We rent camera drones to film crews and survey teams, who treat them roughly.
We need a bare frame for a six-motor drone: three folding arms, a motor above and below each tip, and electric retracting legs. We fit the flight equipment.

1. Quantity: 300 a year. Aim for 1,200 euros each to make, with no tooling this number can't repay.
2. Mass: 4.5 kg at take-off, with 2 kg on the rails (0.8 kg camera, 1.2 kg pack). The frame with its leg drives weighs at most 1.9 kg.
3. Loads: payload and landings at 2 g; 30 N of thrust from each motor pair.
4. Our trays clip to two 12 mm round rails at 155 mm centres, at least 350 mm long.
5. Motors are up to 40 mm across, with M3 screws on 16 to 25 mm circles. Propellers are up to 381 mm across, their blades 30 to 40 mm from the motor's mounting face. Keep them 310 mm from the craft's centre and 15 mm from any part.
6. Standing, leave 330 mm for the camera below the rail fittings. With legs raised, nothing of them may hang more than 100 mm below the rails' axis.
7. Legs move in 12 s, stay put without power and come down if the radio signal is lost. Supply is our 22.2 V pack with an XT60 plug.
8. Folded, legs down, propellers and payload off, it fits a case 710 x 470 x 530 mm inside. Arms lock open and folded without tools.
9. Use is outdoors in dust and grass, dry, from -10 to 40 °C. A crew changes an arm or leg with hex keys in 30 minutes.
10. The pilot must tell nose from tail at a glance.
11. The maker will be a general engineering shop with cutting, machining, forming, printing, welding, moulding and casting available in house or nearby, plus finishers, electronics assemblers and catalogue suppliers.

## Design

**What the loads come to**

A motor pair gives 30 N. With its axis 400 mm from the fold pivot, the hinge carries 30 × 0.4 = 12 N m. Landing 4.5 kg at 2 g puts 45 N on each leg. The payload at 2 g is 40 N, or 20 N a rail. None of these is large, so lever lengths and joints matter more than bulk.

**How far out the rotors stand**

A 381 mm propeller kept 310 mm from the centre needs its axis at least 501 mm out. I put the pivots 140 mm out and the rotors 400 mm further, at 540 mm. The legs set the upper limit: a folded arm hangs to 406 mm below the lower plate's underside, and the feet reach 421 mm.

**Which way the arms fold**

Swinging the front arms back level would keep the space under the frame clear, but they would run through the leg drives at the frame's sides. Folding up would make the lock carry the thrust. Folding down lets thrust press each arm on a solid stop, and leaves the lock the weight of the arm and its motors.

**Two plates instead of one**

At the hinge screws the thrust moment is 30 × 0.431 = 12.9 N m. A single 5 mm plate would take it in bending. Two 2.5 mm plates 45 mm apart take it as 287 N in their own planes, about 144 N a screw. The gap also houses the leg motors and boards. The plates are twelve-sided, 236 mm across flats, so each hinge, leg drive and spacer has a straight edge square to it. The upper plate also has two slotted ears at the front.

**The hinge and its lock**

The stop is an M5 set screw 10 mm above the pivot, so it takes 12 / 0.010 = 1,200 N. The pin pulls back through two 2 mm cheeks of 7075-T6, 600 N each. At the cheek's 7 mm window about 19 mm² is left, giving 31 MPa. The inner dowel carries the pull at 85 MPa in shear; the outer one sits in a slot, so the two can't fight over their spacing.

A taper bolt would remove all play but could jam with dust. I use a parallel 7 mm bolt in a 7.1 mm seat. Its spring gives about 5 N locked and 13 N drawn fully back, from its wire and coils. A second seat catches the folded arm. The set screw is adjusted until the bolt just slides onto its seat.

**Tubes, plates and price**

Phenolic laminate would cost less than carbon-epoxy, saw and rout easily, and insulate around leads. But at 7 GPa the tail tube would bend about 9 mm under full thrust and the front ones 2.4 mm, too soft under a camera. A 2 g landing would bend the struts about 16 mm sideways, and on one end of a skid it would bring that tube to about 100 MPa, of the laminate's 110 MPa. So plates, tubes and leg housings are carbon-epoxy, with 85 GPa and 550 MPa in the tubes. Where the front tube leaves its root the moment is 30 × 0.321 = 9.6 N m, or 9 MPa in a 25 x 38 mm eight-sided tube with a 1 mm wall. The round 25 mm tail tube sees 22 MPa. The tail tube bends 9 × 7 / 85 = 0.7 mm under full thrust, the front ones 0.2 mm, and the struts 1.3 mm in a landing. Carbon conducts, so plate edges are to be rounded by hand where leads pass (the model leaves them square), and the limit boards, drawn bare, are to carry copper only on the face away from the leg housing.

The round tail arm with its plain mount, against deep front arms with red mounts, marks the tail.

**Raising a leg and surviving the landing**

The leg splays 20 degrees, so the skid stands 130 mm outside its pivot and a landing turns it with 45 × 0.13 = 5.8 N m. A gearmotor on the pivot would take that through its teeth every time. A screw pushing an 18 mm lever takes it as 322 N of thrust. The thrust bearing is rated 1.1 kN static. An M4 x 0.7 thread climbs at 3.6 degrees, less than its friction angle (8.5 degrees at a friction of 0.15), so it holds without power.

The gearmotor gives 0.045 N m, or 0.041 N m at the screw after the 46:42 gears. With friction of 0.15 that is about 97 N, or 1.7 N m at the lever where it stands square. I rate it at 1.5 N m, to allow for friction in the bearings and guide. The leg's weight asks about 0.3 N m when level (0.13 kg, 0.22 m out). The motor lies above the lower plate and the screw just below it; the gears pass 1.5 mm outside the plate's edge. Four 2 mm dowels pass the landing thrust into the drive's side plates, pressing on their holes at 20 MPa.

The leg swings 65 degrees and stops 5 degrees short of level, where the skid would stand in the lower blades' path. The nut travels 34 mm for this. At 570 rpm that means 7.3 mm/s. With the last 5 mm at quarter speed, a stroke takes about 7 s, and longer under load. Hall switches end it; a cross spacer 2.5 degrees past down and 1 degree past up is the backstop.

If the switches alone slowed the motor, a failed one would let the leg run into its backstop at full speed, and it might be stuck up when the craft has to land. So the leg board slows the motor after 4 s, whatever the switches say. The leg's weight asks at most 0.3 of 1.5 N m, which slows the motor by about a fifth. It then covers 23 mm in the 4 s and creeps the other 11 mm at 1.5 mm/s, about 11 s in all. Whenever the board has lost the leg's place, it creeps all the way, which takes 19 to 23 s.

**Making 300 sets**

Dies for hinge and leg pieces would not pay back. They are milled from 6061-T6, or 7075-T6 for the hinge blocks, leg sockets and nut guides, with most inside corners 4.2 mm for an 8 mm cutter. Rods and pins are turned, and the hinge cheeks laser cut, then reamed. Only the rubber caps and grommets, 3,600 a year, get moulds. The eight-sided tubes, 600 a year, are wrapped on a steel mandrel of their own; the round ones are bought in standard sizes and cut. The carbon plates are routed under dust extraction. Bearings, bushes, gearmotors, plugs and screws are bought.

**Leads and boards**

A power board under the upper plate takes the XT60 plug, feeds six speed controllers and makes fused 12 V. A second board runs the legs. Of their parts, only the battery, feed and leg sockets are drawn. Leg motors and switches stay in fixed housings, so no lead crosses a leg joint. Flight-motor leads do cross the arm folds, through two openings in each root, and need a slack loop.

**Putting it together and taking it apart**

Each arm is built complete with its hinge block, and each leg with its drive. They go onto the lower plate after the rail hangers and spacers, then the tower, then the upper plate with its boards. The leg plugs and the rails come last. An arm comes off with four M3 plate screws and a leg drive with eight, once its leads are unplugged.

**Check against the brief**

1. Cost: not costed; quotes must be added up against the 1,200 euros before release. It decides machining from stock and hand-worked folds, and must also carry the carbon-epoxy that the loads need.
2. Mass: a piece-by-piece estimate is about 1.75 kg. To be weighed against 1.9 kg. At 1.75 kg it leaves 0.75 kg of the take-off mass for motors, propellers and controllers, which is tight; the buyer must be asked what theirs weigh.
3. Loads: met by the sums above; in the rails, 20 N on one end, 142 mm past the hanger, gives 32 MPa of 550. The tail bends 0.7 mm under full thrust. A 2 g landing bends the struts 1.3 mm sideways, and on one end of a skid it brings that tube to about 100 MPa, of 550 MPa.
4. Rails: met; 12 mm at 155 mm centres, 385 mm long.
5. Motors and propellers: met. The mounts clear 44 mm motors and have M3 slots for 16 to 25 mm circles; blades stay 349 mm from the centre, 19 mm from the caps on the front arms' ends and 22 mm above a skid even at the backstop.
6. Camera room: met; 378 mm, of 330 needed. Raised legs hang 55 mm below the rails' axis, of 100 allowed.
7. Legs: holding without power is met at rest by the thread angle. Holding under vibration, the stroke time (estimated at up to 11 s) and lowering on signal loss are to be tested. So is the leg board before release: with each switch unplugged in turn, the motor must back out of both stops. When the board has lost a leg's place, the 12 s are missed: that stroke takes up to 23 s. Either the buyer allows this, which is still to be asked, or a sensor must follow the nut's whole travel. The XT60 socket fits the pack's plug; the flight motors' total current is to be checked against its 60 A.
8. Case: met; 640 x 420 x 473 mm in 710 x 470 x 530. Both lock positions need no tool.
9. Environment and repair: to be tested. The lead screws and boards are unsealed, so grit is a weakness until they get covers and a coating, which aren't in the model yet; the arm lock comes apart for cleaning.
10. Nose and tail: to be tested with pilots.

Two more weak spots: a leg driven at full speed into something rigid may stay jammed until that is removed, and the skid sleeves stand 0.75 mm below the rubber caps, so on a hard floor they touch first. Both stay open: the drive needs a buffer or a lower full speed, and the skid caps must grow from 14.5 mm to over the sleeves' 16 mm.

design.py (build123d, millimetres) builds the pieces and their assembly, and ends with product, the parts list, where each made piece names the folder of its shop programs. Its other words: bodies: what moves as one, the first standing still; joins: how the copies of a body hold; joints: a tree, each at 0 in the pose drawn; after: joints that move first; holds_by: the pair that keeps a setting, or hand, or load; lifted: off the floor for this move; flexible: thin and springy; stops: copies that meet at the end of a range; loops: pins that close a linkage; couples: gears, screws, belts and cables; springs: their two ends; cables: drawn only; order: each copy with the way it comes from, and how far; show: about six seconds of the product at work; along: threaded on before the wire is fixed; carries: the load of its use; yearly: how many are made in a year; spec: the ratings, loads, sizes and flows of such a product; drives: what moves each axis; tools: tool points with their payload. Part 1 of 3:

FILE: design.py
from math import acos, atan2, cos, degrees, hypot, pi, radians, sin, sqrt, tan

from build123d import *


# Airframe axes: X across, Y forward, Z up in flight, from the middle of the lower plate's underside.

# Holes and edges
TAP_DRILL = {2.5: 2.05, 3: 2.5, 4: 3.3, 5: 4.2}
PITCH = {2.5: 0.45, 3: 0.5, 4: 0.7, 5: 0.8}
M3_CLEAR = 3.2
M25_CLEAR = 2.7
THREAD_DEPTH = 7  # blind M3 threads
RUN_OUT = 1.5  # drilled beyond a blind thread
LEAD_IN = 0.4
CORNER = 4.2  # inside corners for an 8 mm cutter
CROSS_PIN_D, CROSS_PIN_WALL, CROSS_PIN_CLEAR = 2, 0.4, 2.1  # ISO 8752 spring pins: tight in the metal, clear in the tube
CROSS_PIN_INSET = 13  # from the end of a tube or plug
ROOT_PIN_L, STRUT_PIN_L = 26, 24

# Centre plates
PLATE_FLATS = 236
PLATE_T = 2.5
PLATE_GAP = 45
PLATE_CORNER = 4
UPPER_Z = PLATE_T + PLATE_GAP
RIM_R = 109  # circle of the hinge and spacer screws
SCREW_PAIR = 20
ARM_BEARINGS = (30, 150, 270)
SPACER_BEARINGS = (90, 210, 330)
SPACER_D = 6
SPOKE_W, SPOKE_FROM, SPOKE_TO = 3, 24, 48
RING_R, RING_HOLE = 51, 20
LOWER_HOLES = ((30, 25.5, 79.5), (24, 79, 27), (10, 0, 95))  # diameter, x, y; mirrored both ways
EAR_X, EAR_Y0, EAR_Y1 = 117, 69, 95
EAR_SLOT_AT, EAR_SLOT = (99, 81.5), (22, 13)
NOSE_WINDOW = ((8, 81), (39, 81), (46, 92), (29, 102), (22, 92), (8, 92))
RIM_WINDOW = ((55, 75.5), (77, 75.5), (55, 87))
BAY_WINDOWS = (((30, -36), (46, -36), (46, -52), (38, -64), (26, -58)), ((55, -38), (69, -38), (69, -66), (55, -66)),
               ((23, -14), (36, -14), (36, 22), (23, 22)), ((49, 16), (71, 16), (71, 63), (49, 63)), ((16, -76), (38, -76), (46, -93), (16, -93)),
               ((43, -6), (67, -6), (67, -29), (43, -29)), ((80, -19), (108, -19), (104, -37), (80, -37)))
BAY_CORNER = 6
PLUG_WINDOW_Y, PLUG_WINDOW = 58.5, (50, 37)  # over the power board's sockets
DECK_WINDOW_Y, DECK_WINDOW = -36, (34, 22)
KEEL_SLOTS = ((87, 12, 6), (-68, 22, 12))  # y, length, width
SPARE_HOLES = ((19, 109), (39, 107), (49, 101))
WINDOW_CORNER = 2

# Centre tower
TOWER_BORE, TOWER_D, TOWER_SPIGOT, TOWER_COLLAR = 27, 29.6, 31, 34
TOWER_PROUD = 2
TOWER_COLLAR_T, TOWER_HOLE = 2, 31.2
TOWER_PORT, TOWER_PORT_Z = 8, 24  # ways for the speed controllers' leads

# Payload rails and caps
ROD_D = 12
TUBE_WALL = 1
RAIL_SPAN, RAIL_DROP, RAIL_L = 155, 34, 385
HANGER_SPAN, HANGER_T, HANGER_W, HANGER_RING, HANGER_SHOULDER = 100, 6, 24, 18, 14
HANGER_SCREWS = 16
HANGER_WINDOW = (8, 19)
GROMMET_D, GROMMET_FLANGE, GROMMET_LIP = 14, 16, 1
RUBBER_BORE = 11.4  # stretched over the 12 mm tubes
CAP_D, CAP_L, CAP_END, CAP_ROUND = 14.5, 16, 2.5, 4.5

# Arm hinge: x along the arm, y along the pivot, from the pivot
PIVOT_R, PIVOT_Z = 140, 17
FOLDS = (84, 87.5, 88)
FOLD_LIMIT = 90
KNUCKLE = PIVOT_Z - PLATE_T  # from the pivot to both stops
KNUCKLE_FACE, KNUCKLE_TOP = KNUCKLE - 0.3, 14.5  # behind the stop screw's point
STOP_SCREW_D, STOP_SCREW_L, STOP_SCREW_Z, STOP_SCREW_WAY = 5, 12, 10, 5.2
WEB_T, BARREL_D, BARREL_L = 9, 12, 32
FOOT_X = RIM_R - PIVOT_R
FOOT_L, FOOT_W, FOOT_H = 10, 27, 7
WEB_WINDOW = ((-31, -7), (-7.5, -7), (-7.5, 17.5), (-21.5, 23), (-31, 23))
PIN_D, PIN_PLAY = 6, 0.02
BUSH_D, BUSH_L, BUSH_FLANGE, BUSH_T = 8, 8, 12, 1  # flanged plain bush 6 x 8 x 8
ROOT_W = BARREL_L + 2 * BUSH_T
ROOT_END, ROOT_PAD = 41, 9
TAIL_ROOT_H = 28
PLUG_L, PLUG_WALL, POCKET_FLOOR, POCKET_CORNER, GLUE = 38, 1.2, 43.5, 8, 0.1  # bonded over one and a half tube widths
ROOT_PIN_X = ROOT_END + PLUG_L - CROSS_PIN_INSET
WAY_Y, WAY_W, WAY_STEP = 7.2, 5.4, 39.5  # ways for the flight motors' leads
ARM_WAY_L, TAIL_WAY_L = (30, 26), (18, 9)  # before the step and behind it
CHEEK_T, CHEEK_EYE, CHEEK_TOE, CHEEK_TOE_X = 2, 9, 6.5, 40
CHEEK_SCREWS = (23, 33)
CHEEK_WINDOW_X, CHEEK_WINDOW = 11, 7
CHEEK_DOWELS, DOWEL_PROUD, CHEEK_LEAD_IN = (18, 38), 0.4, 0.3
DOWEL_FLOAT = 0.6  # the outer dowel's slot takes up the scatter of the dowels' distance
DOWEL_D, DOWEL_L, DOWEL_SEAT, DOWEL_HOLE = 3, 8, 2.98, 3.02  # ISO 2338 m6: pressed into the root, sliding in the cheek
DISC_D, DISC_BORE, DISC_T, DISC_FREE, DISC_SET = 12.5, 6.2, 0.7, 1, 0.8  # DIN 2093 A disc spring, and its height when set
WASHER_D, WASHER_T = 9, 0.8  # ISO 7093 M3
HINGE_PIN_L = ROOT_W + 2 * (CHEEK_T + DISC_SET)  # the washers are screwed home on its ends, so that its length sets the disc springs

# Arm lock
BOLT_D, BOLT_PLAY, BOLT_L = 7, 0.04, 25
BOLT_NOSE, BOLT_NOSE_ANGLE = 0.8, 20  # the lead-in of its parallel shank
BOLT_FLAT, BOLT_FLAT_L = 2.8, 6  # under the lock rod's shoulder
BOLT_THROW, BOLT_SPARE = 5.5, 1
SEAT_D, SEAT_DEPTH, SEAT_DRILL = 7.1, 6, 6.8  # the bolt's flight seat in the knuckle
FOLDED_DEPTH, FOLDED_THROW = 2.5, 2.7  # its folded seat, whose cone stops the bolt before a knob meets the lower plate
BOLT_GUIDE_END, SPRING_SEAT, SPRING_BORE, SPRING_POCKET = 41, 42, 5.3, 8  # the spring lies in the bolt's hollow end
SPRING_D, SPRING_WIRE, SPRING_COILS, SPRING_FREE = 5, 0.6, 11, 20
SPRING_X = KNUCKLE + BOLT_L - SPRING_POCKET
LOCK_X = 28.5
LOCK_ROD_D, LOCK_THREAD, LOCK_THREAD_LEAD, LOCK_SLOT = 5, 4, 0.3, 5.2
LOCK_STUD, STUD_RELIEF_D, STUD_RELIEF_L = 7, 2.3, 1.3
RELIEF_D, RELIEF_L = 3, 1.6  # behind an M4 thread
KNOB_L, KNOB_W, KNOB_H, KNOB_CHAMFER, KNOB_GAP, KNOB_TURN = 17, 7, 8, 0.8, 0.3, 20

# Arms and motor mounts
ARM_W, ARM_H, ARM_FACET, ARM_EDGE = 25, 38, 6, 2.6
TAIL_D = 25
ARM_L = 330
ROTOR_X = 400
COLLAR_X, COLLAR_L, COLLAR_WALL, COLLAR_END = 362, 12, 1.5, 3
COLLAR_SCREW_X, COLLAR_SCREW_Z = 366, 6.5
COLLAR_PORT_Z, COLLAR_PORT = 15, (12, 5)
MOUNT_D, MOUNT_SKIN, MOUNT_H, TAIL_MOUNT_H = 36, 3, 20, 22
MOUNT_TIP, MOUNT_TIP_W, MOUNT_NECK = 23, 13, 25
MOUNT_GAP, MOUNT_NOTCH = (-20, 20), 12
MOUNT_SHOULDER = COLLAR_X + COLLAR_L - ROTOR_X
MOTOR_PLATE_SCREWS, MOTOR_PLATE_THREAD = ((-23, -9.3), (-23, 9.3)), 5.8  # beside a motor of up to 45 mm
TONGUE_L, TONGUE_SLOT, TONGUE_PLAY, MOTOR_PLATE_PLAY = 1.5, 1.5, 0.15, 0.1
TANG_L, TANG_ROUND, TANG_GAP, TANG_ROOT = 15, 2, 14.5, 1
TANG_W = ARM_W - 2 * TUBE_WALL - 2 * GLUE
MOTOR_CIRCLES, MOTOR_CENTRE = (16, 25), 8  # outrunner face: four M3 on 16 to 25 mm circles
MOUNT_HOLE, MOUNT_HOLE_R = 4, 10.5
TIE_X, TIE_SLOT = 16.5, (11, 3)
TAIL_SOCKET_D, TAIL_SOCKET = 28, (-48, MOUNT_SHOULDER)
TAIL_SEAT = ROOT_END + ARM_L - ROTOR_X
TAIL_PIN_X = TAIL_SEAT - CROSS_PIN_INSET
TAIL_RELIEF_X, TAIL_RELIEF = -34, (14, 3)
TAIL_CLAMP_SCREWS = (-43, -30)
TAIL_RIB = 1.5  # the corner between neck and ear ends in a blunt rib above and below the ear

# Slit clamps
CLAMP_PLAY = 0.05
EAR_T, EAR_SCREW, EAR_OUT = 10, 4.8, 8
SLIT = 1
LEG_SAW, TAIL_SAW = (32, 4.5), (50, 6.5)  # the slitting saw's diameter, and how far its axis stands off the ear
TAIL_SLIT_END = -22  # through the socket's floor

# Retract: X outward, Z up
LEG_PIVOT = (182, -22)
LEG_SPLAY = 20
LEG_TRAVEL = 65  # between the two limit sensors
OVER_DOWN, OVER_UP = 2.5, 1  # from there to the leg stop
HOUSING_W, SIDE_T = 26, 2
CRADLE_X, MOTOR_BLOCK_X = 75, 110
BLOCK_T, BLOCK_SCREW_Z, BLOCK_NOTCH = 6, 34, (12, 9)
LUG_L, LUG_TOP, LUG_SCREW = 8, 12, (102, 7)  # behind the motor block
MOTOR_BLOCK_DOWELS = ((MOTOR_BLOCK_X, 26), (106.5, 7))
BLOCK_DOWEL_D, BLOCK_DOWEL_L, BLOCK_DOWEL_SEAT, BLOCK_DOWEL_HOLE, BLOCK_DOWEL_DEPTH = 2, 6, 1.98, 2.02, 4.5  # ISO 2338 m6
CHEEK_THROAT, THROAT_CORNER = (122, 4.5), 8  # where the cheek clears the lower plate
CHEEK_OUTLINE = ((69, 39), (113, 39), (120, 31.5), (183, 31.5), (183, 9), (190.5, 7), (190.5, -7), (188, -29.5), (157, -38), (150, -27), (122, -18), CHEEK_THROAT, (98, 3), (69, 29))
VENT_X, VENT_PITCH, VENT_Z, VENT_W, VENT_LENGTHS = 155, 6, -12, 2.8, (7, 11, 14, 11, 7)
MOTOR_WINDOW = ((82, 32), (103, 32), (103, 13), (96, 13), (82, 25.5))  # between the plates
PEEP_AT, PEEP = (172, 4), (6, 3.2)
MOTOR_D, MOTOR_FLATS, GEARBOX_L, CAN_L = 20, 15.4, 16, 25  # 20 mm gearmotor
MOTOR_BOSS, MOTOR_SCREWS, MOTOR_SHAFT_L, MOTOR_TAG_Y, MOTOR_TAG_L = 7, 15, 18, 7, 2.5
MOTOR_SEAT, MOTOR_BOSS_HOLE, CRADLE_BORE = 20.1, 7.2, 20.6
SHAFT_D, SHAFT_FLAT = 4, 0.5
MODULE, PINION_TEETH, WHEEL_TEETH, BACKLASH, MESH_PLAY = 0.5, 46, 42, 0.05, 0.1
GEAR_X, GEAR_T, HUB_L, HUB_D, WHEEL_NOSE_D, GEAR_BORE = 119.5, 3, 6, 11, 6, 4.02
SET_SCREW_X = GEAR_X + GEAR_T + HUB_L / 2
LEVER_ARM = 18  # from the pivot to the lead screw
SCREW_Z = LEG_PIVOT[1] + LEVER_ARM
MOTOR_Z = SCREW_Z + MODULE * (PINION_TEETH + WHEEL_TEETH) / 2 + MESH_PLAY
BEARING_X, BEARING_D, BEARING_T, BEARING_RACE = 129, 13, 5, 6.9  # 624 bearing
THRUST_D, THRUST_H, THRUST_WASHER, THRUST_BORE = 10, 4, 1.2, 4.2  # F4-10M thrust ball bearing
THRUST_SEAT, THRUST_SINK = 10.3, 0.3
WALL_T, WALL_BORE, WALL_RELIEF = 2, 4.5, (11.2, 0.3)  # between the two bearings
BEARING_BLOCK_H, BEARING_SCREWS, BEARING_WAIST = 26, 19, 3
BEARING_SCREW_X, BEARING_DOWEL_X = 132.5, 137.5
THRUST_X = BEARING_X + BEARING_T + WALL_T + THRUST_H
GUIDE_X = THRUST_X + THRUST_SINK
WHEEL_NOSE_L = BEARING_X - GEAR_X - HUB_L - GEAR_T
LEAD_D, LEAD_PITCH, LEAD_L, FLAT_L = 4, 0.7, 47.5, 4  # M4 lead screw
JOURNAL_D, JOURNAL_L = 4.005, THRUST_X - GEAR_X  # k5 in the bearings
SHOULDER_D, SHOULDER_T = 7.6, 2
TIP_D, TIP_L, TIP_PLAY = 3, 3.3, 0.05  # the screw's outer journal
TIP_BUSH_D, TIP_BUSH_L = 4.5, 3  # plain sleeve bush 3 x 4.5 x 3
NUT_D, NUT_L, NUT_PLAY = 8, 18, 0.06
MAGNET_D, MAGNET_T, MAGNET_SEAT = 3, 2, 3.05
GUIDE_T, GUIDE_ROOT, GUIDE_TIP_X, GUIDE_TIP, GUIDE_SCREWS = 7, 8, 42.7, 7.5, 18
GUIDE_SLOT, GUIDE_SLOT_END = 8.05, 44
TIE_AT, TIE_W, TIE_T, TIE_HEAD = 84, 2.5, 1, (5, 4.7, 3.6)  # cable tie round the motor's can
LEVER_DOWN = 86  # the lever's angle above the X axis with the leg down
NUT_X, NUT_UP_X, NUT_DOWN_STOP, NUT_UP_STOP = (LEG_PIVOT[0] + LEVER_ARM / tan(radians(LEVER_DOWN + a)) for a in (0, LEG_TRAVEL, -OVER_DOWN, LEG_TRAVEL + OVER_UP))

# Limit board, inside a retract's cheek
LIMIT_AT, LIMIT_SIZE, LIMIT_T, LIMIT_HOLES = (166, 0), (47, 13), 1, ((-20.5, 3.2), (20.5, 3.2))
SENSOR_LEAD = 2  # a Hall switch trips this far ahead of the nut's magnet
LIMIT_PAD_X, LIMIT_PAD_PITCH, LIMIT_PAD_Z = -14, 2, 3.5
SENSOR_WIRE_D, SENSOR_WIRE_PITCH, SENSOR_LANE, SENSOR_TIE_AT = 0.9, 1, 2.3, (137, 25)

# Leg: -z down the strut, from the pivot
LEVER_ANGLE = LEVER_DOWN - LEG_SPLAY
LEVER_SLOT, LEVER_TIP, LEVER_STEP = (17.3, 38.6), 7, 7.5
FORK_GAP, FORK_FLOOR = 8, -4.5
STOP_AT, STOP_D = (-19.5, 2), 6
LEG_WASHER = (7, M3_CLEAR, 0.5)  # ISO 7089 M3
STRUT_D, STRUT_X, SKID_DROP, SKID_L = 20, -12, 412, 415
SOCKET_W, SOCKET_D = 23.8, 23.4
SOCKET_SEAT, SOCKET_NECK, SOCKET_MOUTH = -6, -9, -26
SOCKET_SCREW_Z = -20
SOCKET_SLIT_END, SOCKET_CROSS_SLIT = -20, -13
TEE_H, TEE_SEAT, TEE_SLEEVE, TEE_KNEE = 36, 9, 16, 11
TEE_SCREWS = (18, 30)
TEE_EYE_AT, TEE_EYE = (-10, 4), 4
TEE_SPOT_FACE = 6.5  # round the eye, level with the ear's flanks
TEE_SLEEVE_L, TEE_SLEEVE_TOP = 19.5, 7.5  # its flat ends take the skid's lead-in
TEE_SLIT_END, TEE_CROSS_SLIT = 19.5, 12.5
SKID_BORE = ROD_D + 2 * GLUE
STRUT_L = SKID_DROP + SOCKET_SEAT - TEE_SEAT

# Boards, hung under the upper plate
BOARD_T, POST_D, BOARD_CORNER = 1.6, 6, 3
POWER_POST_L, CONTROL_POST_L = 12, 20
POWER_Z, CONTROL_Z = UPPER_Z - POWER_POST_L - BOARD_T, UPPER_Z - CONTROL_POST_L - BOARD_T
POWER_AT, POWER_SIZE, POWER_POSTS = (-18, 59), (108, 42), (74, 32, (12, 0))
CONTROL_AT, CONTROL_SIZE, CONTROL_POSTS = (60, 46), (42, 56), (34, 48)
FEED_OUT, FEED_IN = (26, -15.5), (-8, 22.5)  # pin 1 of each two-pole JST XH socket on its board
RETRACT_SOCKETS, RETRACT_POLES = ((4.5, -23), (-5.5, -23)), 6  # the same, for a leg's motor and sensors; these lie along y
INLET_AT = (-42, -7)  # the XT60 stands alone in the left bay's window, its mouth above the upper plate
XT60_BODY, XT60_PITCH, XT60_HOLE = (15.7, 8.1, 16), 7.2, 4.5  # Amass XT60-M
XH_SOCKET_BODY, XH_PLUG_BODY, XH_PITCH, XH_FLOOR, XH_OFFSET = (4.9, 5.75, 7), (3.2, 4.1, 7.5), 2.5, 2.3, -0.5  # JST XH; the lengths are added to the row of pins
XH_GRIP, WIRE_D, WIRE_PITCH, WIRE_Z = 0.04, 1.3, 1.6, 43

UP = (Align.CENTER, Align.CENTER, Align.MIN)
DOWN = (Align.CENTER, Align.CENTER, Align.MAX)


def polar(radius, angle, centre=(0, 0)):
    return centre[0] + radius * cos(radians(angle)), centre[1] + radius * sin(radians(angle))


def turned(point, angle):
    return polar(hypot(*point), degrees(atan2(point[1], point[0])) + angle)


def grid(width, height, centre=(0, 0)):
    return [(centre[0] + i * width / 2, centre[1] + j * height / 2) for i in (-1, 1) for j in (-1, 1)]


def mirrored(x, y):
    return sorted(set(grid(2 * x, 2 * y)))


def touch(point, radius, side, centre=(0, 0)):
    """Where a line from the point touches a circle."""
    dx, dy = point[0] - centre[0], point[1] - centre[1]
    return polar(radius, degrees(atan2(dy, dx) + side * acos(radius / hypot(dx, dy))), centre)


def facing(point, normal):
    """A place on a face, with z along the face's outward normal."""
    return Location(Plane(point, z_dir=normal))


def outline(points):
    """A polygon in the sketch, whichever way round its corners are listed."""
    area = sum(a[0] * b[1] - b[0] * a[1] for a, b in zip(points, [*points[1:], points[0]]))
    return Polygon(*(points if area > 0 else points[::-1]), align=None)


def near(sketch, *points):
    return [sketch.vertices().sort_by_distance((*p, 0))[0] for p in points]


def bore(diameter, depth):
    Cylinder(diameter / 2, depth, align=DOWN, mode=Mode.SUBTRACT)


def lead_in(diameter, size=LEAD_IN):
    Cone(diameter / 2, diameter / 2 + size, size, align=DOWN, mode=Mode.SUBTRACT)


def drilled_bore(diameter, depth):
    bore(diameter, depth)
    with Locations((0, 0, -depth)):
        Cone(0, diameter / 2, diameter / 2 / tan(radians(59)), align=DOWN, mode=Mode.SUBTRACT)


def blind_thread(size=3, depth=THREAD_DEPTH):
    bore(size, depth)
    drilled_bore(TAP_DRILL[size], depth + RUN_OUT)


def cross_hole(point, normal, diameter=CROSS_PIN_D):
    with Locations(facing(point, normal)):
        Hole(diameter / 2)


# Centre section

HINGE_SCREWS = [turned((RIM_R, s * SCREW_PAIR / 2), a) for a in ARM_BEARINGS for s in (-1, 1)]
SPACER_SCREWS = [polar(RIM_R, a) for a in SPACER_BEARINGS]
RETRACT_SCREWS = [(side * x, s * SCREW_PAIR / 2) for side in (1, -1) for x in (CRADLE_X, MOTOR_BLOCK_X) for s in (-1, 1)]
PLATE_SCREWS = HINGE_SCREWS + SPACER_SCREWS + RETRACT_SCREWS
HANGERS = grid(RAIL_SPAN, HANGER_SPAN)
HANGER_HOLES = [(x + s * HANGER_SCREWS / 2, y) for x, y in HANGERS for s in (-1, 1)]
BOARD_POSTS = [(at[0] + x, at[1] + y, length) for at, posts, length in ((POWER_AT, POWER_POSTS, POWER_POST_L), (CONTROL_AT, CONTROL_POSTS, CONTROL_POST_L)) for x, y in grid(*posts)]
POSTS = [post[:2] for post in BOARD_POSTS]
SPACER_NEIGHBOURS = [turned((RIM_R, s * SCREW_PAIR / 2), a) for a in SPACER_BEARINGS for s in (-1, 1)]
LOWER_DRILLED = PLATE_SCREWS + HANGER_HOLES + SPACER_NEIGHBOURS[2:]
UPPER_DRILLED = PLATE_SCREWS + POSTS + SPACER_NEIGHBOURS + [p for hole in SPARE_HOLES for p in mirrored(*hole)]


def make_lower_plate():
    with BuildPart() as plate:
        with BuildSketch() as shape:
            RegularPolygon(PLATE_FLATS / 2, 12, major_radius=False, rotation=15)
            fillet(shape.vertices(), PLATE_CORNER)
            Circle(TOWER_HOLE / 2, mode=Mode.SUBTRACT)
            with PolarLocations((SPOKE_FROM + SPOKE_TO) / 2, 8):
                SlotCenterToCenter(SPOKE_TO - SPOKE_FROM, SPOKE_W, mode=Mode.SUBTRACT)
            with PolarLocations(RING_R, 8, start_angle=22.5):
                Circle(RING_HOLE / 2, mode=Mode.SUBTRACT)
            for diameter, x, y in LOWER_HOLES:
                with Locations(*mirrored(x, y)):
                    Circle(diameter / 2, mode=Mode.SUBTRACT)
        extrude(amount=PLATE_T)
        with Locations(*LOWER_DRILLED):
            Hole(M3_CLEAR / 2)
    return plate.part


def upper_windows():
    with BuildSketch() as windows:
        for corners in (NOSE_WINDOW, RIM_WINDOW, [(x, -y) for x, y in RIM_WINDOW]):
            outline(corners)
        fillet(windows.vertices(), WINDOW_CORNER)
        for corners in BAY_WINDOWS:
            outline(corners)
            fillet(near(windows, *corners), BAY_CORNER)
        with Locations(EAR_SLOT_AT):
            RectangleRounded(*EAR_SLOT, WINDOW_CORNER)
        mirror(about=Plane.YZ)
        with Locations((0, PLUG_WINDOW_Y)):
            RectangleRounded(*PLUG_WINDOW, WINDOW_CORNER)
        with Locations((0, DECK_WINDOW_Y)):
            RectangleRounded(*DECK_WINDOW, BAY_CORNER)
        for y, length, width in KEEL_SLOTS:
            with Locations((0, y)):
                SlotOverall(length, width, rotation=90)
        Circle(TOWER_HOLE / 2)
    return windows.sketch


def make_upper_plate():
    with BuildPart() as plate:
        with BuildSketch() as shape:
            RegularPolygon(PLATE_FLATS / 2, 12, major_radius=False, rotation=15)
            with Locations((0, (EAR_Y0 + EAR_Y1) / 2)):
                Rectangle(2 * EAR_X, EAR_Y1 - EAR_Y0)
            fillet(shape.vertices(), PLATE_CORNER)
        extrude(amount=PLATE_T)
        extrude(upper_windows(), amount=PLATE_T, dir=(0, 0, 1), mode=Mode.SUBTRACT)
        with Locations(*UPPER_DRILLED):
            Hole(M3_CLEAR / 2)
    return plate.part


def tapped_rod(diameter, length):
    """A rod along z from 0, with an M3 thread in each end."""
    with BuildPart() as rod:
        Cylinder(diameter / 2, length, align=UP)
        chamfer(rod.edges().filter_by(GeomType.CIRCLE), 0.3)
        with Locations(facing((0, 0, 0), (0, 0, -1)), (0, 0, length)):
            blind_thread()
    return rod.part


def make_plate_spacer():
    return tapped_rod(SPACER_D, PLATE_GAP)


def make_centre_tower():
    steps = ((-TOWER_PROUD, PLATE_T, TOWER_SPIGOT), (PLATE_T, PLATE_T + TOWER_COLLAR_T, TOWER_COLLAR), (PLATE_T, UPPER_Z, TOWER_D),
             (UPPER_Z - TOWER_COLLAR_T, UPPER_Z, TOWER_COLLAR), (UPPER_Z, UPPER_Z + PLATE_T, TOWER_SPIGOT))
    with BuildPart() as tower:
        for bottom, top, diameter in steps:
            with Locations((0, 0, bottom)):
                Cylinder(diameter / 2, top - bottom, align=UP)
        Hole(TOWER_BORE / 2)
        rims = tower.edges().filter_by(GeomType.CIRCLE).group_by(Axis.Z)
        chamfer(rims[0] + rims[-1], LEAD_IN)
        with Locations(*[facing((0, 0, TOWER_PORT_Z), way) for way in ((1, 0, 0), (0, 1, 0))]):
            Hole(TOWER_PORT / 2)
    return tower.part


# Payload rails

def round_tube(diameter, length, pins=()):
    with BuildPart() as tube:
        with BuildSketch():
            Circle(diameter / 2)
            Circle(diameter / 2 - TUBE_WALL, mode=Mode.SUBTRACT)
        extrude(amount=length)
        for pin in pins:
            cross_hole(*pin, CROSS_PIN_CLEAR)
    return tube.part


def make_rail():
    return round_tube(ROD_D, RAIL_L)


def make_rail_hanger():
    ring = (0, -RAIL_DROP)
    half = [(HANGER_W / 2, 0), (HANGER_W / 2, -HANGER_SHOULDER), touch((HANGER_W / 2, -HANGER_SHOULDER), HANGER_RING / 2, -1, ring)]
    with BuildPart() as hanger:
        with BuildSketch(Plane.XZ):
            outline(half + [(-x, z) for x, z in half[::-1]])
            with Locations(ring):
                Circle(HANGER_RING / 2)
                Circle(GROMMET_D / 2, mode=Mode.SUBTRACT)
            with Locations((0, -HANGER_SHOULDER)):
                SlotOverall(HANGER_WINDOW[1], HANGER_WINDOW[0], rotation=90, mode=Mode.SUBTRACT)
        extrude(amount=HANGER_T / 2, both=True)
        with GridLocations(HANGER_SCREWS, 0, 2, 1):
            blind_thread()
    return hanger.part


def make_rail_grommet():
    with BuildPart() as grommet:
        Cylinder(GROMMET_D / 2, HANGER_T)
        with Locations(*[(0, 0, s * (HANGER_T + GROMMET_LIP) / 2) for s in (-1, 1)]):
            Cylinder(GROMMET_FLANGE / 2, GROMMET_LIP)
        Hole(RUBBER_BORE / 2)
        rims = grommet.edges().filter_by(GeomType.CIRCLE).group_by(Axis.Z)
        chamfer(rims[0] + rims[-1], 0.3)
    return grommet.part


def make_end_cap():
    """The tube's end meets the cap's floor at z = 0."""
    with BuildPart() as cap:
        with Locations((0, 0, CAP_END)):
            Cylinder(CAP_D / 2, CAP_L, align=DOWN)
        fillet(cap.edges().sort_by(Axis.Z)[-1], CAP_ROUND)
        bore(RUBBER_BORE, CAP_L)
        chamfer(cap.edges().group_by(Axis.Z)[0], 0.3)
    return cap.part


# Arm hinges and locks

FOOT_Z = (-KNUCKLE + FOOT_H / 2, PLATE_GAP - KNUCKLE - FOOT_H / 2)
FOOT_HOLES = [((FOOT_X, y * SCREW_PAIR / 2, z + s * FOOT_H / 2), (0, 0, s)) for z, s in zip(FOOT_Z, (-1, 1)) for y in (-1, 1)]


def hinge_web():
    back, top = FOOT_X - FOOT_L / 2, PLATE_GAP - KNUCKLE
    with BuildSketch(Plane.XZ) as web:
        outline([(back, -KNUCKLE), (KNUCKLE_FACE, -KNUCKLE), (KNUCKLE_FACE, KNUCKLE_TOP), (back + FOOT_L, top), (back, top)])
        fillet(near(web, (KNUCKLE_FACE, -KNUCKLE)), KNUCKLE)
        with BuildSketch(mode=Mode.SUBTRACT) as window:
            outline(WEB_WINDOW)
            fillet(window.vertices(), CORNER)
    return web.sketch


FLIGHT_SEAT = ((KNUCKLE_FACE, 0, (SEAT_D - BOLT_D) / 2), (1, 0, 0))  # its floor lies in line with the bolt's guide
FOLDED_SEAT = ((0, 0, -KNUCKLE), (0, 0, -1))
STOP_SCREW_HOLE = ((KNUCKLE_FACE, 0, STOP_SCREW_Z), (1, 0, 0))
STOP_KEY_HOLE = ((FOOT_X - FOOT_L / 2, 0, STOP_SCREW_Z), (-1, 0, 0))


def make_hinge_block():
    """The stop screw takes the arm's thrust, and is set until the bolt lies on its seat's floor; the underside stops and catches the folded arm."""
    with BuildPart() as block:
        extrude(hinge_web(), amount=WEB_T / 2, both=True)
        with Locations(*[(FOOT_X, 0, z) for z in FOOT_Z]):
            Box(FOOT_L, FOOT_W, FOOT_H)
        Cylinder(BARREL_D / 2, BARREL_L, rotation=(90, 0, 0))
        with Locations(*[facing((0, s * BARREL_L / 2, 0), (0, s, 0)) for s in (-1, 1)]):
            bore(BUSH_D, BARREL_L / 2)
            lead_in(BUSH_D)
        with Locations(facing(*FLIGHT_SEAT)):
            bore(SEAT_D, SEAT_DEPTH)
            bore(SEAT_DRILL, SEAT_DEPTH + 1)
        with Locations(facing(*FOLDED_SEAT)):
            drilled_bore(SEAT_D, FOLDED_DEPTH)
        with Locations(facing(*STOP_SCREW_HOLE)):
            bore(STOP_SCREW_D, KNUCKLE_FACE)
        with Locations(facing(*STOP_KEY_HOLE)):
            bore(STOP_SCREW_WAY, FOOT_L / 2 - FOOT_X)
        with Locations(*[facing(*hole) for hole in FOOT_HOLES]):
            bore(3, FOOT_H)
    return block.part


def arm_section(grow=0.0, x=0.0):
    with BuildSketch(Plane.YZ.offset(x)) as section:
        Rectangle(ARM_W + 2 * grow, ARM_H + 2 * grow)
        chamfer(section.vertices(), ARM_FACET + grow * (2 - sqrt(2)))
        fillet(section.vertices(), max(ARM_EDGE + grow, ARM_EDGE))
    return section.sketch


def disc(diameter, x):
    with BuildSketch(Plane.YZ.offset(x)) as section:
        Circle(diameter / 2)
    return section.sketch


def root_section(quarter, hollow_corners=()):
    half = quarter + [(-y, z) for y, z in quarter[::-1]]
    with BuildSketch(Plane.YZ.offset(KNUCKLE)) as section:
        outline(half + [(y, -z) for y, z in half[::-1]])
        if hollow_corners:
            fillet(near(section, *hollow_corners), CORNER)
    return section.sketch


DOWEL_HOLES = [((x, s * ROOT_W / 2, 0), (0, s, 0)) for x in CHEEK_DOWELS for s in (-1, 1)]
ROOT_PIN = ((ROOT_PIN_X, 0, 0), (0, 1, 0))


def root(section, plug, pocket, height, ways):
    """Carries the lock bolt, takes a cheek on each side, and is bonded and pinned into its tube."""
    with BuildPart() as part:
        extrude(section, amount=ROOT_END - KNUCKLE, dir=(1, 0, 0))
        extrude(plug, amount=PLUG_L, dir=(1, 0, 0))
        chamfer(part.faces().sort_by(Axis.X)[-1].edges(), LEAD_IN)
        extrude(pocket, amount=ROOT_END + PLUG_L - POCKET_FLOOR, dir=(1, 0, 0), mode=Mode.SUBTRACT)
        for length, end in zip(ways, (WAY_STEP, POCKET_FLOOR)):
            with BuildSketch(Plane.YZ.offset(KNUCKLE)):
                with GridLocations(2 * WAY_Y, 0, 2, 1):
                    SlotOverall(length, WAY_W, rotation=90)
            extrude(amount=end - KNUCKLE, mode=Mode.SUBTRACT)
        with Locations(facing((KNUCKLE, 0, 0), (-1, 0, 0))):
            bore(BOLT_D, BOLT_GUIDE_END - KNUCKLE)
            bore(SEAT_DRILL, SPRING_SEAT - KNUCKLE)
            lead_in(BOLT_D)
        with BuildSketch():
            with Locations((LOCK_X + (BOLT_SPARE - BOLT_THROW) / 2, 0)):
                SlotOverall(BOLT_SPARE + BOLT_THROW + LOCK_ROD_D, LOCK_SLOT)
        extrude(amount=height / 2, both=True, mode=Mode.SUBTRACT)
        with Locations(*[facing((x, s * ROOT_W / 2, 0), (0, s, 0)) for x in CHEEK_SCREWS for s in (-1, 1)]):
            bore(3, ROOT_W / 2 - WAY_Y - 1)
        with Locations(*[facing(*hole) for hole in DOWEL_HOLES]):
            bore(DOWEL_SEAT, ROOT_W / 2 - WAY_Y)
        cross_hole(*ROOT_PIN)
    return part.part


def arm_pocket():
    wall = TUBE_WALL + GLUE + PLUG_WALL
    with BuildSketch(Plane.YZ.offset(POCKET_FLOOR)) as pocket:
        RectangleRounded(ARM_W - 2 * wall, ARM_H - 2 * wall, POCKET_CORNER)
    return pocket.sketch


def make_arm_root():
    waist = (ARM_W / 2, (ROOT_PAD + ROOT_W - ARM_W) / 2)
    quarter = [(ROOT_W / 2, ROOT_PAD / 2), waist, (ARM_W / 2, ARM_H / 2 - ARM_FACET), (ARM_W / 2 - ARM_FACET, ARM_H / 2)]
    return root(root_section(quarter, mirrored(*waist)), arm_section(-TUBE_WALL - GLUE, ROOT_END), arm_pocket(), ARM_H, ARM_WAY_L)


def make_tail_root():
    quarter = [(ROOT_W / 2, ROOT_PAD / 2), ((ROOT_W + ROOT_PAD - TAIL_ROOT_H) / 2, TAIL_ROOT_H / 2)]
    plug = TAIL_D - 2 * TUBE_WALL - 2 * GLUE
    return root(root_section(quarter), disc(plug, ROOT_END), disc(plug - 2 * PLUG_WALL, POCKET_FLOOR), TAIL_ROOT_H, TAIL_WAY_L)


CHEEK_FITS = {0: PIN_D, CHEEK_DOWELS[0]: DOWEL_HOLE}  # x and diameter of the reamed holes


def dowel_slot(width=DOWEL_HOLE):
    with BuildSketch() as slot:
        with Locations((CHEEK_DOWELS[1], 0)):
            SlotCenterToCenter(DOWEL_FLOAT, width)
    return slot.sketch


def make_hinge_cheek():
    """Its inner face lies at z = 0. The inner dowel locates it, and the outer one, in its slot, keeps it from turning."""
    toe = (CHEEK_TOE_X, 0)
    flank = degrees(acos((CHEEK_EYE - CHEEK_TOE) / toe[0]))
    with BuildPart() as cheek:
        with BuildSketch():
            Circle(CHEEK_EYE)
            with Locations(toe):
                Circle(CHEEK_TOE)
            outline([polar(CHEEK_EYE, flank), polar(CHEEK_EYE, -flank), polar(CHEEK_TOE, -flank, toe), polar(CHEEK_TOE, flank, toe)])
        extrude(amount=CHEEK_T)
        extrude(dowel_slot(), amount=CHEEK_T, mode=Mode.SUBTRACT)
        chamfer(cheek.faces().sort_by(Axis.Z)[0].inner_wires().edges(), CHEEK_LEAD_IN)
        for x, diameter in ((CHEEK_WINDOW_X, CHEEK_WINDOW), *((x, M3_CLEAR) for x in CHEEK_SCREWS)):
            with Locations((x, 0)):
                Hole(diameter / 2)
        for x, diameter in CHEEK_FITS.items():
            with Locations(facing((x, 0, 0), (0, 0, -1))):
                bore(diameter, CHEEK_T)
                lead_in(diameter, CHEEK_LEAD_IN)
    return cheek.part


def make_hinge_pin():
    return tapped_rod(PIN_D - PIN_PLAY, HINGE_PIN_L)


BOLT_R = (BOLT_D - BOLT_PLAY) / 2
BOLT_TIP_R = BOLT_R - BOLT_NOSE * tan(radians(BOLT_NOSE_ANGLE))
BOLT_THREAD_AT = (-BOLT_FLAT, 0, LOCK_X - KNUCKLE)


def make_lock_bolt():
    """Parallel, so that it can't wedge."""
    with BuildPart() as bolt:
        Cone(BOLT_TIP_R, BOLT_R, BOLT_NOSE, align=UP)
        with Locations((0, 0, BOLT_NOSE)):
            Cylinder(BOLT_R, BOLT_L - BOLT_NOSE, align=UP)
        chamfer(bolt.edges().filter_by(GeomType.CIRCLE).sort_by(Axis.Z)[-1], 0.3)
        with Locations((0, 0, BOLT_L)):
            bore(SPRING_BORE, SPRING_POCKET)
        with Locations(BOLT_THREAD_AT):
            Box(BOLT_D, BOLT_D, BOLT_FLAT_L, align=(Align.MAX, Align.CENTER, Align.CENTER), mode=Mode.SUBTRACT)
        cross_hole(BOLT_THREAD_AT, (1, 0, 0), LOCK_THREAD)
    return bolt.part


def lock_rod(root_height):
    """Screws through the bolt until its collar meets the flat; the knobs seat on its shoulders, just clear of the root."""
    end = root_height / 2 + KNOB_GAP
    with BuildPart() as rod:
        Cylinder(1.5, 2 * (end + LOCK_STUD))
        chamfer(rod.edges().filter_by(GeomType.CIRCLE), LEAD_IN)
        Cylinder(1.5, 2 * (end + STUD_RELIEF_L), mode=Mode.SUBTRACT)
        Cylinder(STUD_RELIEF_D / 2, 2 * (end + STUD_RELIEF_L))
        for bottom, top, diameter in ((-end, BOLT_FLAT - RELIEF_L, LOCK_THREAD), (BOLT_FLAT - RELIEF_L, BOLT_FLAT, RELIEF_D), (BOLT_FLAT, end, LOCK_ROD_D)):
            with Locations((0, 0, bottom)):
                Cylinder(diameter / 2, top - bottom, align=UP)
        chamfer(rod.edges().filter_by(GeomType.CIRCLE).filter_by_position(Axis.Z, -end, -end).sort_by(SortBy.RADIUS)[-1], LOCK_THREAD_LEAD)
    return rod.part


def make_lock_rod():
    return lock_rod(ARM_H)


def make_tail_lock_rod():
    return lock_rod(TAIL_ROOT_H)


def make_lock_knob():
    with BuildPart() as knob:
        with BuildSketch():
            SlotOverall(KNOB_L, KNOB_W)
        extrude(amount=KNOB_H)
        chamfer(knob.edges().group_by(Axis.Z)[-1], KNOB_CHAMFER)
        Hole(1.5)
    return knob.part


def make_lock_spring():
    with BuildPart() as spring:
        Cylinder(SPRING_D / 2, SPRING_SEAT - SPRING_X, align=UP)
        Hole(SPRING_D / 2 - SPRING_WIRE)
    return spring.part


# Arms and motor mounts

def collar_holes(x, width):
    return [((x, s * width / 2, z * COLLAR_SCREW_Z), (0, s, 0)) for s in (-1, 1) for z in (-1, 1)]


ARM_TUBE_PIN = ((ROOT_PIN_X - ROOT_END, 0, 0), (0, 1, 0))
TAIL_TUBE_PINS = (((0, 0, ROOT_PIN_X - ROOT_END), (0, 1, 0)), ((0, 0, ARM_L - CROSS_PIN_INSET), (1, 0, 0)))


def make_arm_tube():
    with BuildPart() as tube:
        extrude(arm_section(), amount=ARM_L, dir=(1, 0, 0))
        extrude(arm_section(-TUBE_WALL), amount=ARM_L, dir=(1, 0, 0), mode=Mode.SUBTRACT)
        with Locations(*[facing(*hole) for hole in collar_holes(COLLAR_SCREW_X - ROOT_END, ARM_W)]):
            bore(M25_CLEAR, 2 * TUBE_WALL)
        cross_hole(*ARM_TUBE_PIN, CROSS_PIN_CLEAR)
    return tube.part


def make_tail_tube():
    return round_tube(TAIL_D, ARM_L, TAIL_TUBE_PINS)


def tang_section(x, grow=0.0):
    with BuildSketch(Plane.YZ.offset(x)) as section:
        RectangleRounded(TANG_W + 2 * grow, MOUNT_H + 2 * grow, TANG_ROUND + grow)
    return section.sketch


def make_arm_collar():
    """Caps the tube; the flight motors' leads leave by its two ports."""
    with BuildPart() as collar:
        extrude(arm_section(COLLAR_WALL), amount=COLLAR_L, dir=(1, 0, 0))
        extrude(arm_section(GLUE), amount=COLLAR_L - COLLAR_END, dir=(1, 0, 0), mode=Mode.SUBTRACT)
        extrude(tang_section(0, GLUE), amount=COLLAR_L, dir=(1, 0, 0), mode=Mode.SUBTRACT)
        with BuildSketch(Plane.YZ):
            with GridLocations(0, 2 * COLLAR_PORT_Z, 1, 2):
                SlotOverall(*COLLAR_PORT)
        extrude(amount=COLLAR_L, mode=Mode.SUBTRACT)
        with Locations(*[facing(*hole) for hole in collar_holes(COLLAR_SCREW_X - COLLAR_X, ARM_W + 2 * COLLAR_WALL)]):
            bore(M25_CLEAR, 2 * COLLAR_WALL)
    return collar.part


def mount_plan(start, neck, ear=0.0):
    """A motor mount from above: neck, round motor seat and tip, about the rotor's axis."""
    tip = [(MOUNT_TIP, MOUNT_TIP_W / 2), touch((MOUNT_TIP, MOUNT_TIP_W / 2), MOUNT_D / 2, 1)]
    throat = -sqrt((MOUNT_D / 2) ** 2 - (neck / 2) ** 2)
    with BuildSketch() as plan:
        Circle(MOUNT_D / 2)
        outline(tip + [(x, -y) for x, y in tip[::-1]])
        outline([(start, -neck / 2), (0, -neck / 2), (0, neck / 2), (start, neck / 2)])
        fillet(near(plan, (throat, neck / 2), (throat, -neck / 2), tip[0], (MOUNT_TIP, -MOUNT_TIP_W / 2)), CORNER)
        if ear:
            outline([(start, 0), (TAIL_SOCKET[1], 0), (TAIL_SOCKET[1], ear), (start, ear)])
            fillet(near(plan, (TAIL_SOCKET[1], neck / 2)), CORNER)
    return plan.sketch


def motor_face():
    with BuildSketch() as holes:
        Circle(MOTOR_CENTRE / 2)
        with PolarLocations(sum(MOTOR_CIRCLES) / 4, 4, start_angle=45):
            SlotCenterToCenter((MOTOR_CIRCLES[1] - MOTOR_CIRCLES[0]) / 2, M3_CLEAR)
        with PolarLocations(MOUNT_HOLE_R, 4):
            Circle(MOUNT_HOLE / 2)
        with Locations((TIE_X, 0)):
            SlotOverall(*TIE_SLOT, rotation=90)
    return holes.sketch


def across(start, end, width=2 * MOUNT_D):
    with BuildSketch() as band:
        with Locations(((start + end) / 2, 0)):
            Rectangle(end - start, width)
    return band.sketch


def motor_plate_holes(height):
    return [((x, y, MOUNT_SKIN - height / 2), (0, 0, -1)) for x, y in MOTOR_PLATE_SCREWS]


def motor_bay(height):
    """Open below: the gap under the upper motor's face, and the seat, threads and tongue slot for the motor plate."""
    start, end, seat = *MOUNT_GAP, MOUNT_SKIN - height / 2
    for band, top, depth in ((across(start, end), -seat, height), (across(MOUNT_SHOULDER, end), seat, height), (across(end, end + TONGUE_L), seat, TONGUE_SLOT)):
        extrude(Pos(0, 0, top) * band, amount=-depth, mode=Mode.SUBTRACT)
    extrude(motor_face(), amount=height, mode=Mode.SUBTRACT)
    with Locations(*[facing(*hole) for hole in motor_plate_holes(height)]):
        blind_thread(2.5, MOTOR_PLATE_THREAD)


def motor_plate_plan():
    with BuildSketch() as plan:
        add(mount_plan(MOUNT_SHOULDER, MOUNT_NECK))
        add(across(MOUNT_SHOULDER + MOTOR_PLATE_PLAY, MOUNT_GAP[1] + TONGUE_L - MOTOR_PLATE_PLAY), mode=Mode.INTERSECT)
    return plan.sketch


def make_motor_plate():
    """Takes the lower motor on the bench, then slides into its mount from the side; the motor's thrust presses it on its seats."""
    with BuildPart() as plate:
        extrude(motor_plate_plan(), amount=MOUNT_SKIN)
        extrude(Pos(0, 0, TONGUE_SLOT - TONGUE_PLAY) * across(MOUNT_GAP[1] - MOTOR_PLATE_PLAY, MOUNT_TIP), amount=MOUNT_SKIN, mode=Mode.SUBTRACT)
        extrude(motor_face(), amount=MOUNT_SKIN, mode=Mode.SUBTRACT)
        with Locations(*MOTOR_PLATE_SCREWS):
            Hole(M25_CLEAR / 2)
    return plate.part


def mount_notch():
    return across(MOUNT_SHOULDER - TANG_L / 2, MOUNT_GAP[0], MOUNT_NOTCH)


def tang_window():
    with BuildSketch() as window:
        with Locations((MOUNT_SHOULDER - TANG_ROOT - TANG_L, 0)):
            RectangleRounded(2 * TANG_L, TANG_GAP, CORNER)
    return window.sketch


def make_arm_motor_mount():
    with BuildPart() as mount:
        extrude(mount_plan(MOUNT_SHOULDER, MOUNT_NECK), amount=MOUNT_H / 2, both=True)
        extrude(tang_section(MOUNT_SHOULDER), amount=TANG_L, dir=(-1, 0, 0))
        chamfer(mount.faces().sort_by(Axis.X)[0].edges(), LEAD_IN)
        motor_bay(MOUNT_H)
        extrude(Pos(0, 0, MOUNT_H / 2 - MOUNT_SKIN) * mount_notch(), amount=-MOUNT_H, mode=Mode.SUBTRACT)
        extrude(tang_window(), amount=MOUNT_H, both=True, mode=Mode.SUBTRACT)
        with Locations(*[facing(*hole) for hole in collar_holes(COLLAR_SCREW_X - ROTOR_X, TANG_W)]):
            bore(2.5, TANG_W / 2)
    return mount.part


def clamp_section(plane, diameter):
    """A round socket with a clamp ear along the plane's x."""
    root_x = sqrt(diameter ** 2 - EAR_T ** 2) / 2
    with BuildSketch(plane) as section:
        Circle(diameter / 2)
        Rectangle(diameter / 2 + EAR_OUT, EAR_T, align=(Align.MIN, Align.CENTER))
        fillet(near(section, (root_x, EAR_T / 2), (root_x, -EAR_T / 2)), CORNER)
    return section.sketch


def clamp_slit(plane, diameter, mouth, end, saw):
    """What the slitting saw sweeps; the plane's x runs along the ear, its y along the tube."""
    with BuildSketch(plane) as slit:
        with Locations((diameter / 2 + EAR_OUT + saw[1], (mouth + end) / 2)):
            SlotCenterToCenter(abs(end - mouth), saw[0], rotation=90)
    return slit.sketch


def cross_slit():
    """Frees the ear's half of a leg clamp from the socket's floor."""
    Box(SOCKET_D, 2 * SOCKET_D, SLIT, align=(Align.MAX, Align.CENTER, Align.CENTER), mode=Mode.SUBTRACT)


def clamp_hole():
    bore(M3_CLEAR, EAR_T / 2)
    bore(3, EAR_T)


TAIL_SLIT_PLANE = Plane((0, 0, 0), (0, 1, 0), (0, 0, -1))
TAIL_CLAMP_HOLES = [((x, TAIL_SOCKET_D / 2 + EAR_SCREW, -EAR_T / 2), (0, 0, -1)) for x in TAIL_CLAMP_SCREWS]
TAIL_PIN = ((TAIL_PIN_X, 0, 0), (0, 0, 1))


def tail_plan():
    return mount_plan(TAIL_SOCKET[0], TAIL_SOCKET_D, TAIL_SOCKET_D / 2 + EAR_OUT)


def tail_relief():
    with BuildSketch() as relief:
        with Locations((TAIL_RELIEF_X, 0)):
            SlotOverall(*TAIL_RELIEF, rotation=90)
    return relief.sketch


def tail_ear_flank():
    """From the rib outward, over the ear's end."""
    with BuildSketch() as flank:
        with Locations((TAIL_SOCKET[1], TAIL_SOCKET_D / 2 + TAIL_RIB)):
            Rectangle(2 * EAR_T, 2 * EAR_OUT, align=(Align.CENTER, Align.MIN))
    return flank.sketch


def make_tail_motor_mount():
    mouth, neck = TAIL_SOCKET
    with BuildPart() as mount:
        extrude(tail_plan(), amount=TAIL_MOUNT_H / 2, both=True)
        split(bisect_by=Plane.YZ.offset(neck))
        for s in (-1, 1):
            extrude(Pos(0, 0, s * EAR_T / 2) * tail_ear_flank(), amount=s * TAIL_MOUNT_H, mode=Mode.SUBTRACT)
        extrude(clamp_section(Plane.YZ.offset(mouth), TAIL_SOCKET_D), amount=neck - mouth, dir=(1, 0, 0))
        motor_bay(TAIL_MOUNT_H)
        with Locations(facing((mouth, 0, 0), (-1, 0, 0))):
            bore(TAIL_D + CLAMP_PLAY, TAIL_SEAT - mouth)
            bore(MOUNT_NOTCH, MOUNT_GAP[0] - mouth)
            lead_in(TAIL_D + CLAMP_PLAY)
        extrude(tail_relief(), amount=TAIL_SOCKET_D, both=True, mode=Mode.SUBTRACT)
        extrude(clamp_slit(TAIL_SLIT_PLANE, TAIL_SOCKET_D, mouth, TAIL_SLIT_END, TAIL_SAW), amount=SLIT / 2, both=True, mode=Mode.SUBTRACT)
        with Locations(*[facing(*hole) for hole in TAIL_CLAMP_HOLES]):
            clamp_hole()
        cross_hole(*TAIL_PIN)
    return mount.part

# Retracts

STOP_XZ = tuple(p + q for p, q in zip(LEG_PIVOT, turned(STOP_AT, LEG_SPLAY)))
BEARING_BLOCK_SCREWS, BEARING_BLOCK_DOWELS = ([(x, SCREW_Z + s * BEARING_SCREWS / 2) for s in (-1, 1)] for x in (BEARING_SCREW_X, BEARING_DOWEL_X))
HOUSING_SCREWS = [(MOTOR_BLOCK_X, BLOCK_SCREW_Z), LUG_SCREW, (CRADLE_X, BLOCK_SCREW_Z), *BEARING_BLOCK_SCREWS, STOP_XZ]
HOUSING_DOWELS = [*MOTOR_BLOCK_DOWELS, *BEARING_BLOCK_DOWELS]  # they hold the gears' centres and take the landing thrust
LIMIT_SCREWS = [(LIMIT_AT[0] + x, LIMIT_AT[1] + z) for x, z in LIMIT_HOLES]


def side_holes(places, x0, z0=0.0):
    """In both sides of a block whose origin stands at x0, z0 in the retract."""
    return [((x - x0, s * HOUSING_W / 2, z - z0), (0, s, 0)) for x, z in places for s in (-1, 1)]


BLOCK_HOLES = [*[((0, y * SCREW_PAIR / 2, z), (0, 0, s)) for z, s in ((PLATE_T, -1), (UPPER_Z, 1)) for y in (-1, 1)], *side_holes([(0, BLOCK_SCREW_Z)], 0)]
LUG_HOLES, MOTOR_DOWEL_HOLES = (side_holes(places, MOTOR_BLOCK_X) for places in ([LUG_SCREW], MOTOR_BLOCK_DOWELS))
BEARING_BLOCK_HOLES, BEARING_DOWEL_HOLES = (side_holes(places, GUIDE_X, SCREW_Z) for places in (BEARING_BLOCK_SCREWS, BEARING_BLOCK_DOWELS))
GUIDE_HOLES = [((0, 0, s * GUIDE_SCREWS / 2), (-1, 0, 0)) for s in (-1, 1)]
GUIDE_NOSE = ((GUIDE_TIP_X + GUIDE_TIP, 0, 0), (1, 0, 0))


def dowel_seats(holes):
    with Locations(*[facing(*hole) for hole in holes]):
        drilled_bore(BLOCK_DOWEL_SEAT, BLOCK_DOWEL_DEPTH)


def make_retract_cheek():
    """Lies flat: x outward, y up."""
    with BuildPart() as cheek:
        with BuildSketch() as shape:
            outline(CHEEK_OUTLINE)
            fillet(near(shape, *[corner for corner in CHEEK_OUTLINE if corner != CHEEK_THROAT]), WINDOW_CORNER)
            fillet(near(shape, CHEEK_THROAT), THROAT_CORNER)
            with BuildSketch(mode=Mode.SUBTRACT) as window:
                outline(MOTOR_WINDOW)
                fillet(window.vertices(), WINDOW_CORNER)
            for k, length in enumerate(VENT_LENGTHS):
                with Locations((VENT_X + k * VENT_PITCH, VENT_Z)):
                    SlotOverall(length, VENT_W, rotation=90, mode=Mode.SUBTRACT)
            with Locations(PEEP_AT):
                SlotOverall(*PEEP, mode=Mode.SUBTRACT)
        extrude(amount=SIDE_T)
        for places, diameter in (([*HOUSING_SCREWS, SENSOR_TIE_AT], M3_CLEAR), (LIMIT_SCREWS, M25_CLEAR), (HOUSING_DOWELS, BLOCK_DOWEL_HOLE), ([LEG_PIVOT], PIN_D)):
            with Locations(*places):
                Hole(diameter / 2)
    return cheek.part


def retract_post():
    """Stands between the plates and takes a cheek on each side."""
    with BuildPart() as post:
        with BuildSketch(Plane.YZ):
            with Locations((0, PLATE_T + PLATE_GAP / 2)):
                Rectangle(HOUSING_W, PLATE_GAP)
            with Locations((0, UPPER_Z)):
                RectangleRounded(BLOCK_NOTCH[0], 2 * BLOCK_NOTCH[1], CORNER, mode=Mode.SUBTRACT)
        extrude(amount=BLOCK_T / 2, both=True)
        with Locations(*[facing(*hole) for hole in BLOCK_HOLES]):
            blind_thread()
    return post.part


def make_motor_block():
    with BuildPart() as block:
        add(retract_post())
        with Locations((-BLOCK_T / 2, 0, PLATE_T)):
            Box(LUG_L, HOUSING_W, LUG_TOP - PLATE_T, align=(Align.MAX, Align.CENTER, Align.MIN))
        with Locations(facing((-BLOCK_T / 2 - LUG_L, 0, MOTOR_Z), (-1, 0, 0))):
            bore(MOTOR_SEAT, LUG_L + BLOCK_T / 2)
            bore(MOTOR_BOSS_HOLE, LUG_L + BLOCK_T)
            lead_in(MOTOR_SEAT)
        with Locations(*[facing(*hole) for hole in LUG_HOLES]):
            blind_thread()
        with Locations(*[facing((0, s * MOTOR_SCREWS / 2, MOTOR_Z), (-1, 0, 0)) for s in (-1, 1)]):
            bore(M25_CLEAR, BLOCK_T / 2)
        dowel_seats(MOTOR_DOWEL_HOLES)
    return block.part


def make_motor_cradle():
    with BuildPart() as cradle:
        add(retract_post())
        with Locations(facing((-BLOCK_T / 2, 0, MOTOR_Z), (-1, 0, 0))):
            bore(CRADLE_BORE, BLOCK_T)
            lead_in(CRADLE_BORE)
    return cradle.part


def make_bearing_block():
    """Its outer face lies at x = 0. The wall takes the landing through the thrust bearing, and the raised leg's pull through the radial one."""
    length = GUIDE_X - BEARING_X
    with BuildPart() as block:
        with BuildSketch(Plane.YZ):
            Rectangle(HOUSING_W, BEARING_BLOCK_H)
            with GridLocations(HOUSING_W + BEARING_D - 2 * BEARING_WAIST, 0, 2, 1):
                Circle(BEARING_D / 2, mode=Mode.SUBTRACT)
        extrude(amount=-length)
        with Locations(facing((0, 0, 0), (1, 0, 0))):
            bore(THRUST_SEAT, THRUST_SINK + THRUST_H)
            bore(WALL_BORE, length)
            lead_in(THRUST_SEAT, 0.3)
        with Locations(facing((-length, 0, 0), (-1, 0, 0))):
            bore(BEARING_D, BEARING_T)
            bore(WALL_RELIEF[0], BEARING_T + WALL_RELIEF[1])
            lead_in(BEARING_D, 0.3)
        with Locations(*[facing(point, (1, 0, 0)) for point, _ in GUIDE_HOLES]):
            bore(M3_CLEAR, length)
        with Locations(*[facing(*hole) for hole in BEARING_BLOCK_HOLES]):
            blind_thread()
        dowel_seats(BEARING_DOWEL_HOLES)
    return block.part


def make_nut_guide():
    """Takes the lever's side thrust off the lead screw and carries the screw's tip; the heads of its screws keep the radial bearing in."""
    tip, knee = (GUIDE_TIP_X, 0), (GUIDE_ROOT, BEARING_BLOCK_H / 2)
    half = [(0, knee[1]), knee, touch(knee, GUIDE_TIP, -1, tip)]
    with BuildPart() as guide:
        with BuildSketch(Plane.XZ):
            outline(half + [(x, -z) for x, z in half[::-1]])
            with Locations(tip):
                Circle(GUIDE_TIP)
            SlotCenterToCenter(2 * GUIDE_SLOT_END, GUIDE_SLOT, mode=Mode.SUBTRACT)
        extrude(amount=GUIDE_T / 2, both=True)
        with Locations(*[facing(*hole) for hole in GUIDE_HOLES]):
            blind_thread()
        with Locations(facing(*GUIDE_NOSE)):
            bore(TIP_BUSH_D, GUIDE_TIP)
    return guide.part


def spur_gear(teeth, phase):
    """20 degree involute teeth, then the hub, along z; the set screw lies along y."""
    pitch = MODULE * teeth / 2
    base = pitch * cos(radians(20))
    involute = lambda r: degrees(tan(acos(base / r)) - acos(base / r))
    half = lambda r: degrees((pi * MODULE / 2 - BACKLASH) / 2 / pitch) + involute(pitch) - involute(r)
    radii = (max(pitch - 1.25 * MODULE, base), pitch, pitch + MODULE)
    with BuildPart() as gear:
        with BuildSketch():
            with BuildLine():
                for k in range(teeth):
                    middle = (k + phase) * 360 / teeth
                    rise, fall = ([polar(r, middle + s * half(r)) for r in radii] for s in (-1, 1))
                    ThreePointArc(*rise)
                    Line(rise[-1], fall[-1])
                    ThreePointArc(*fall[::-1])
                    Line(fall[0], polar(radii[0], middle + 360 / teeth - half(radii[0])))
            make_face()
        extrude(amount=GEAR_T)
        with Locations((0, 0, GEAR_T)):
            Cylinder(HUB_D / 2, HUB_L, align=UP)
        with Locations(facing((0, HUB_D / 2, SET_SCREW_X - GEAR_X), (0, 1, 0))):
            bore(3, HUB_D / 2)
    return gear.part


def make_motor_pinion():
    with BuildPart() as pinion:
        add(spur_gear(PINION_TEETH, 0))
        Hole(GEAR_BORE / 2)
    return pinion.part


def make_screw_wheel():
    with BuildPart() as wheel:
        add(spur_gear(WHEEL_TEETH, 0.5))
        with Locations((0, 0, HUB_L + GEAR_T)):
            Cylinder(WHEEL_NOSE_D / 2, WHEEL_NOSE_L, align=UP)
        Hole(GEAR_BORE / 2)
    return wheel.part


FLAT_Z = SET_SCREW_X - THRUST_X


def make_lead_screw():
    """Its shoulder bears on the thrust bearing at z = 0."""
    with BuildPart() as screw:
        Cylinder(JOURNAL_D / 2, JOURNAL_L, align=DOWN)
        Cylinder(RELIEF_D / 2, SHOULDER_T + RELIEF_L, align=UP)
        with Locations((0, 0, LEAD_L)):
            Cylinder(LEAD_D / 2, LEAD_L - SHOULDER_T - RELIEF_L, align=DOWN)
        ends = screw.edges().filter_by(GeomType.CIRCLE).sort_by(Axis.Z)
        chamfer([ends[0], ends[-1]], 0.5)
        Cylinder(SHOULDER_D / 2, SHOULDER_T, align=UP)
        with Locations((0, 0, LEAD_L)):
            Cylinder((TIP_D - TIP_PLAY) / 2, TIP_L, align=UP)
        chamfer(screw.edges().filter_by(GeomType.CIRCLE).sort_by(Axis.Z)[-1], 0.3)
        with Locations((0, SHAFT_D / 2, FLAT_Z)):
            Box(SHAFT_D, 2 * SHAFT_FLAT, FLAT_L, mode=Mode.SUBTRACT)
    return screw.part
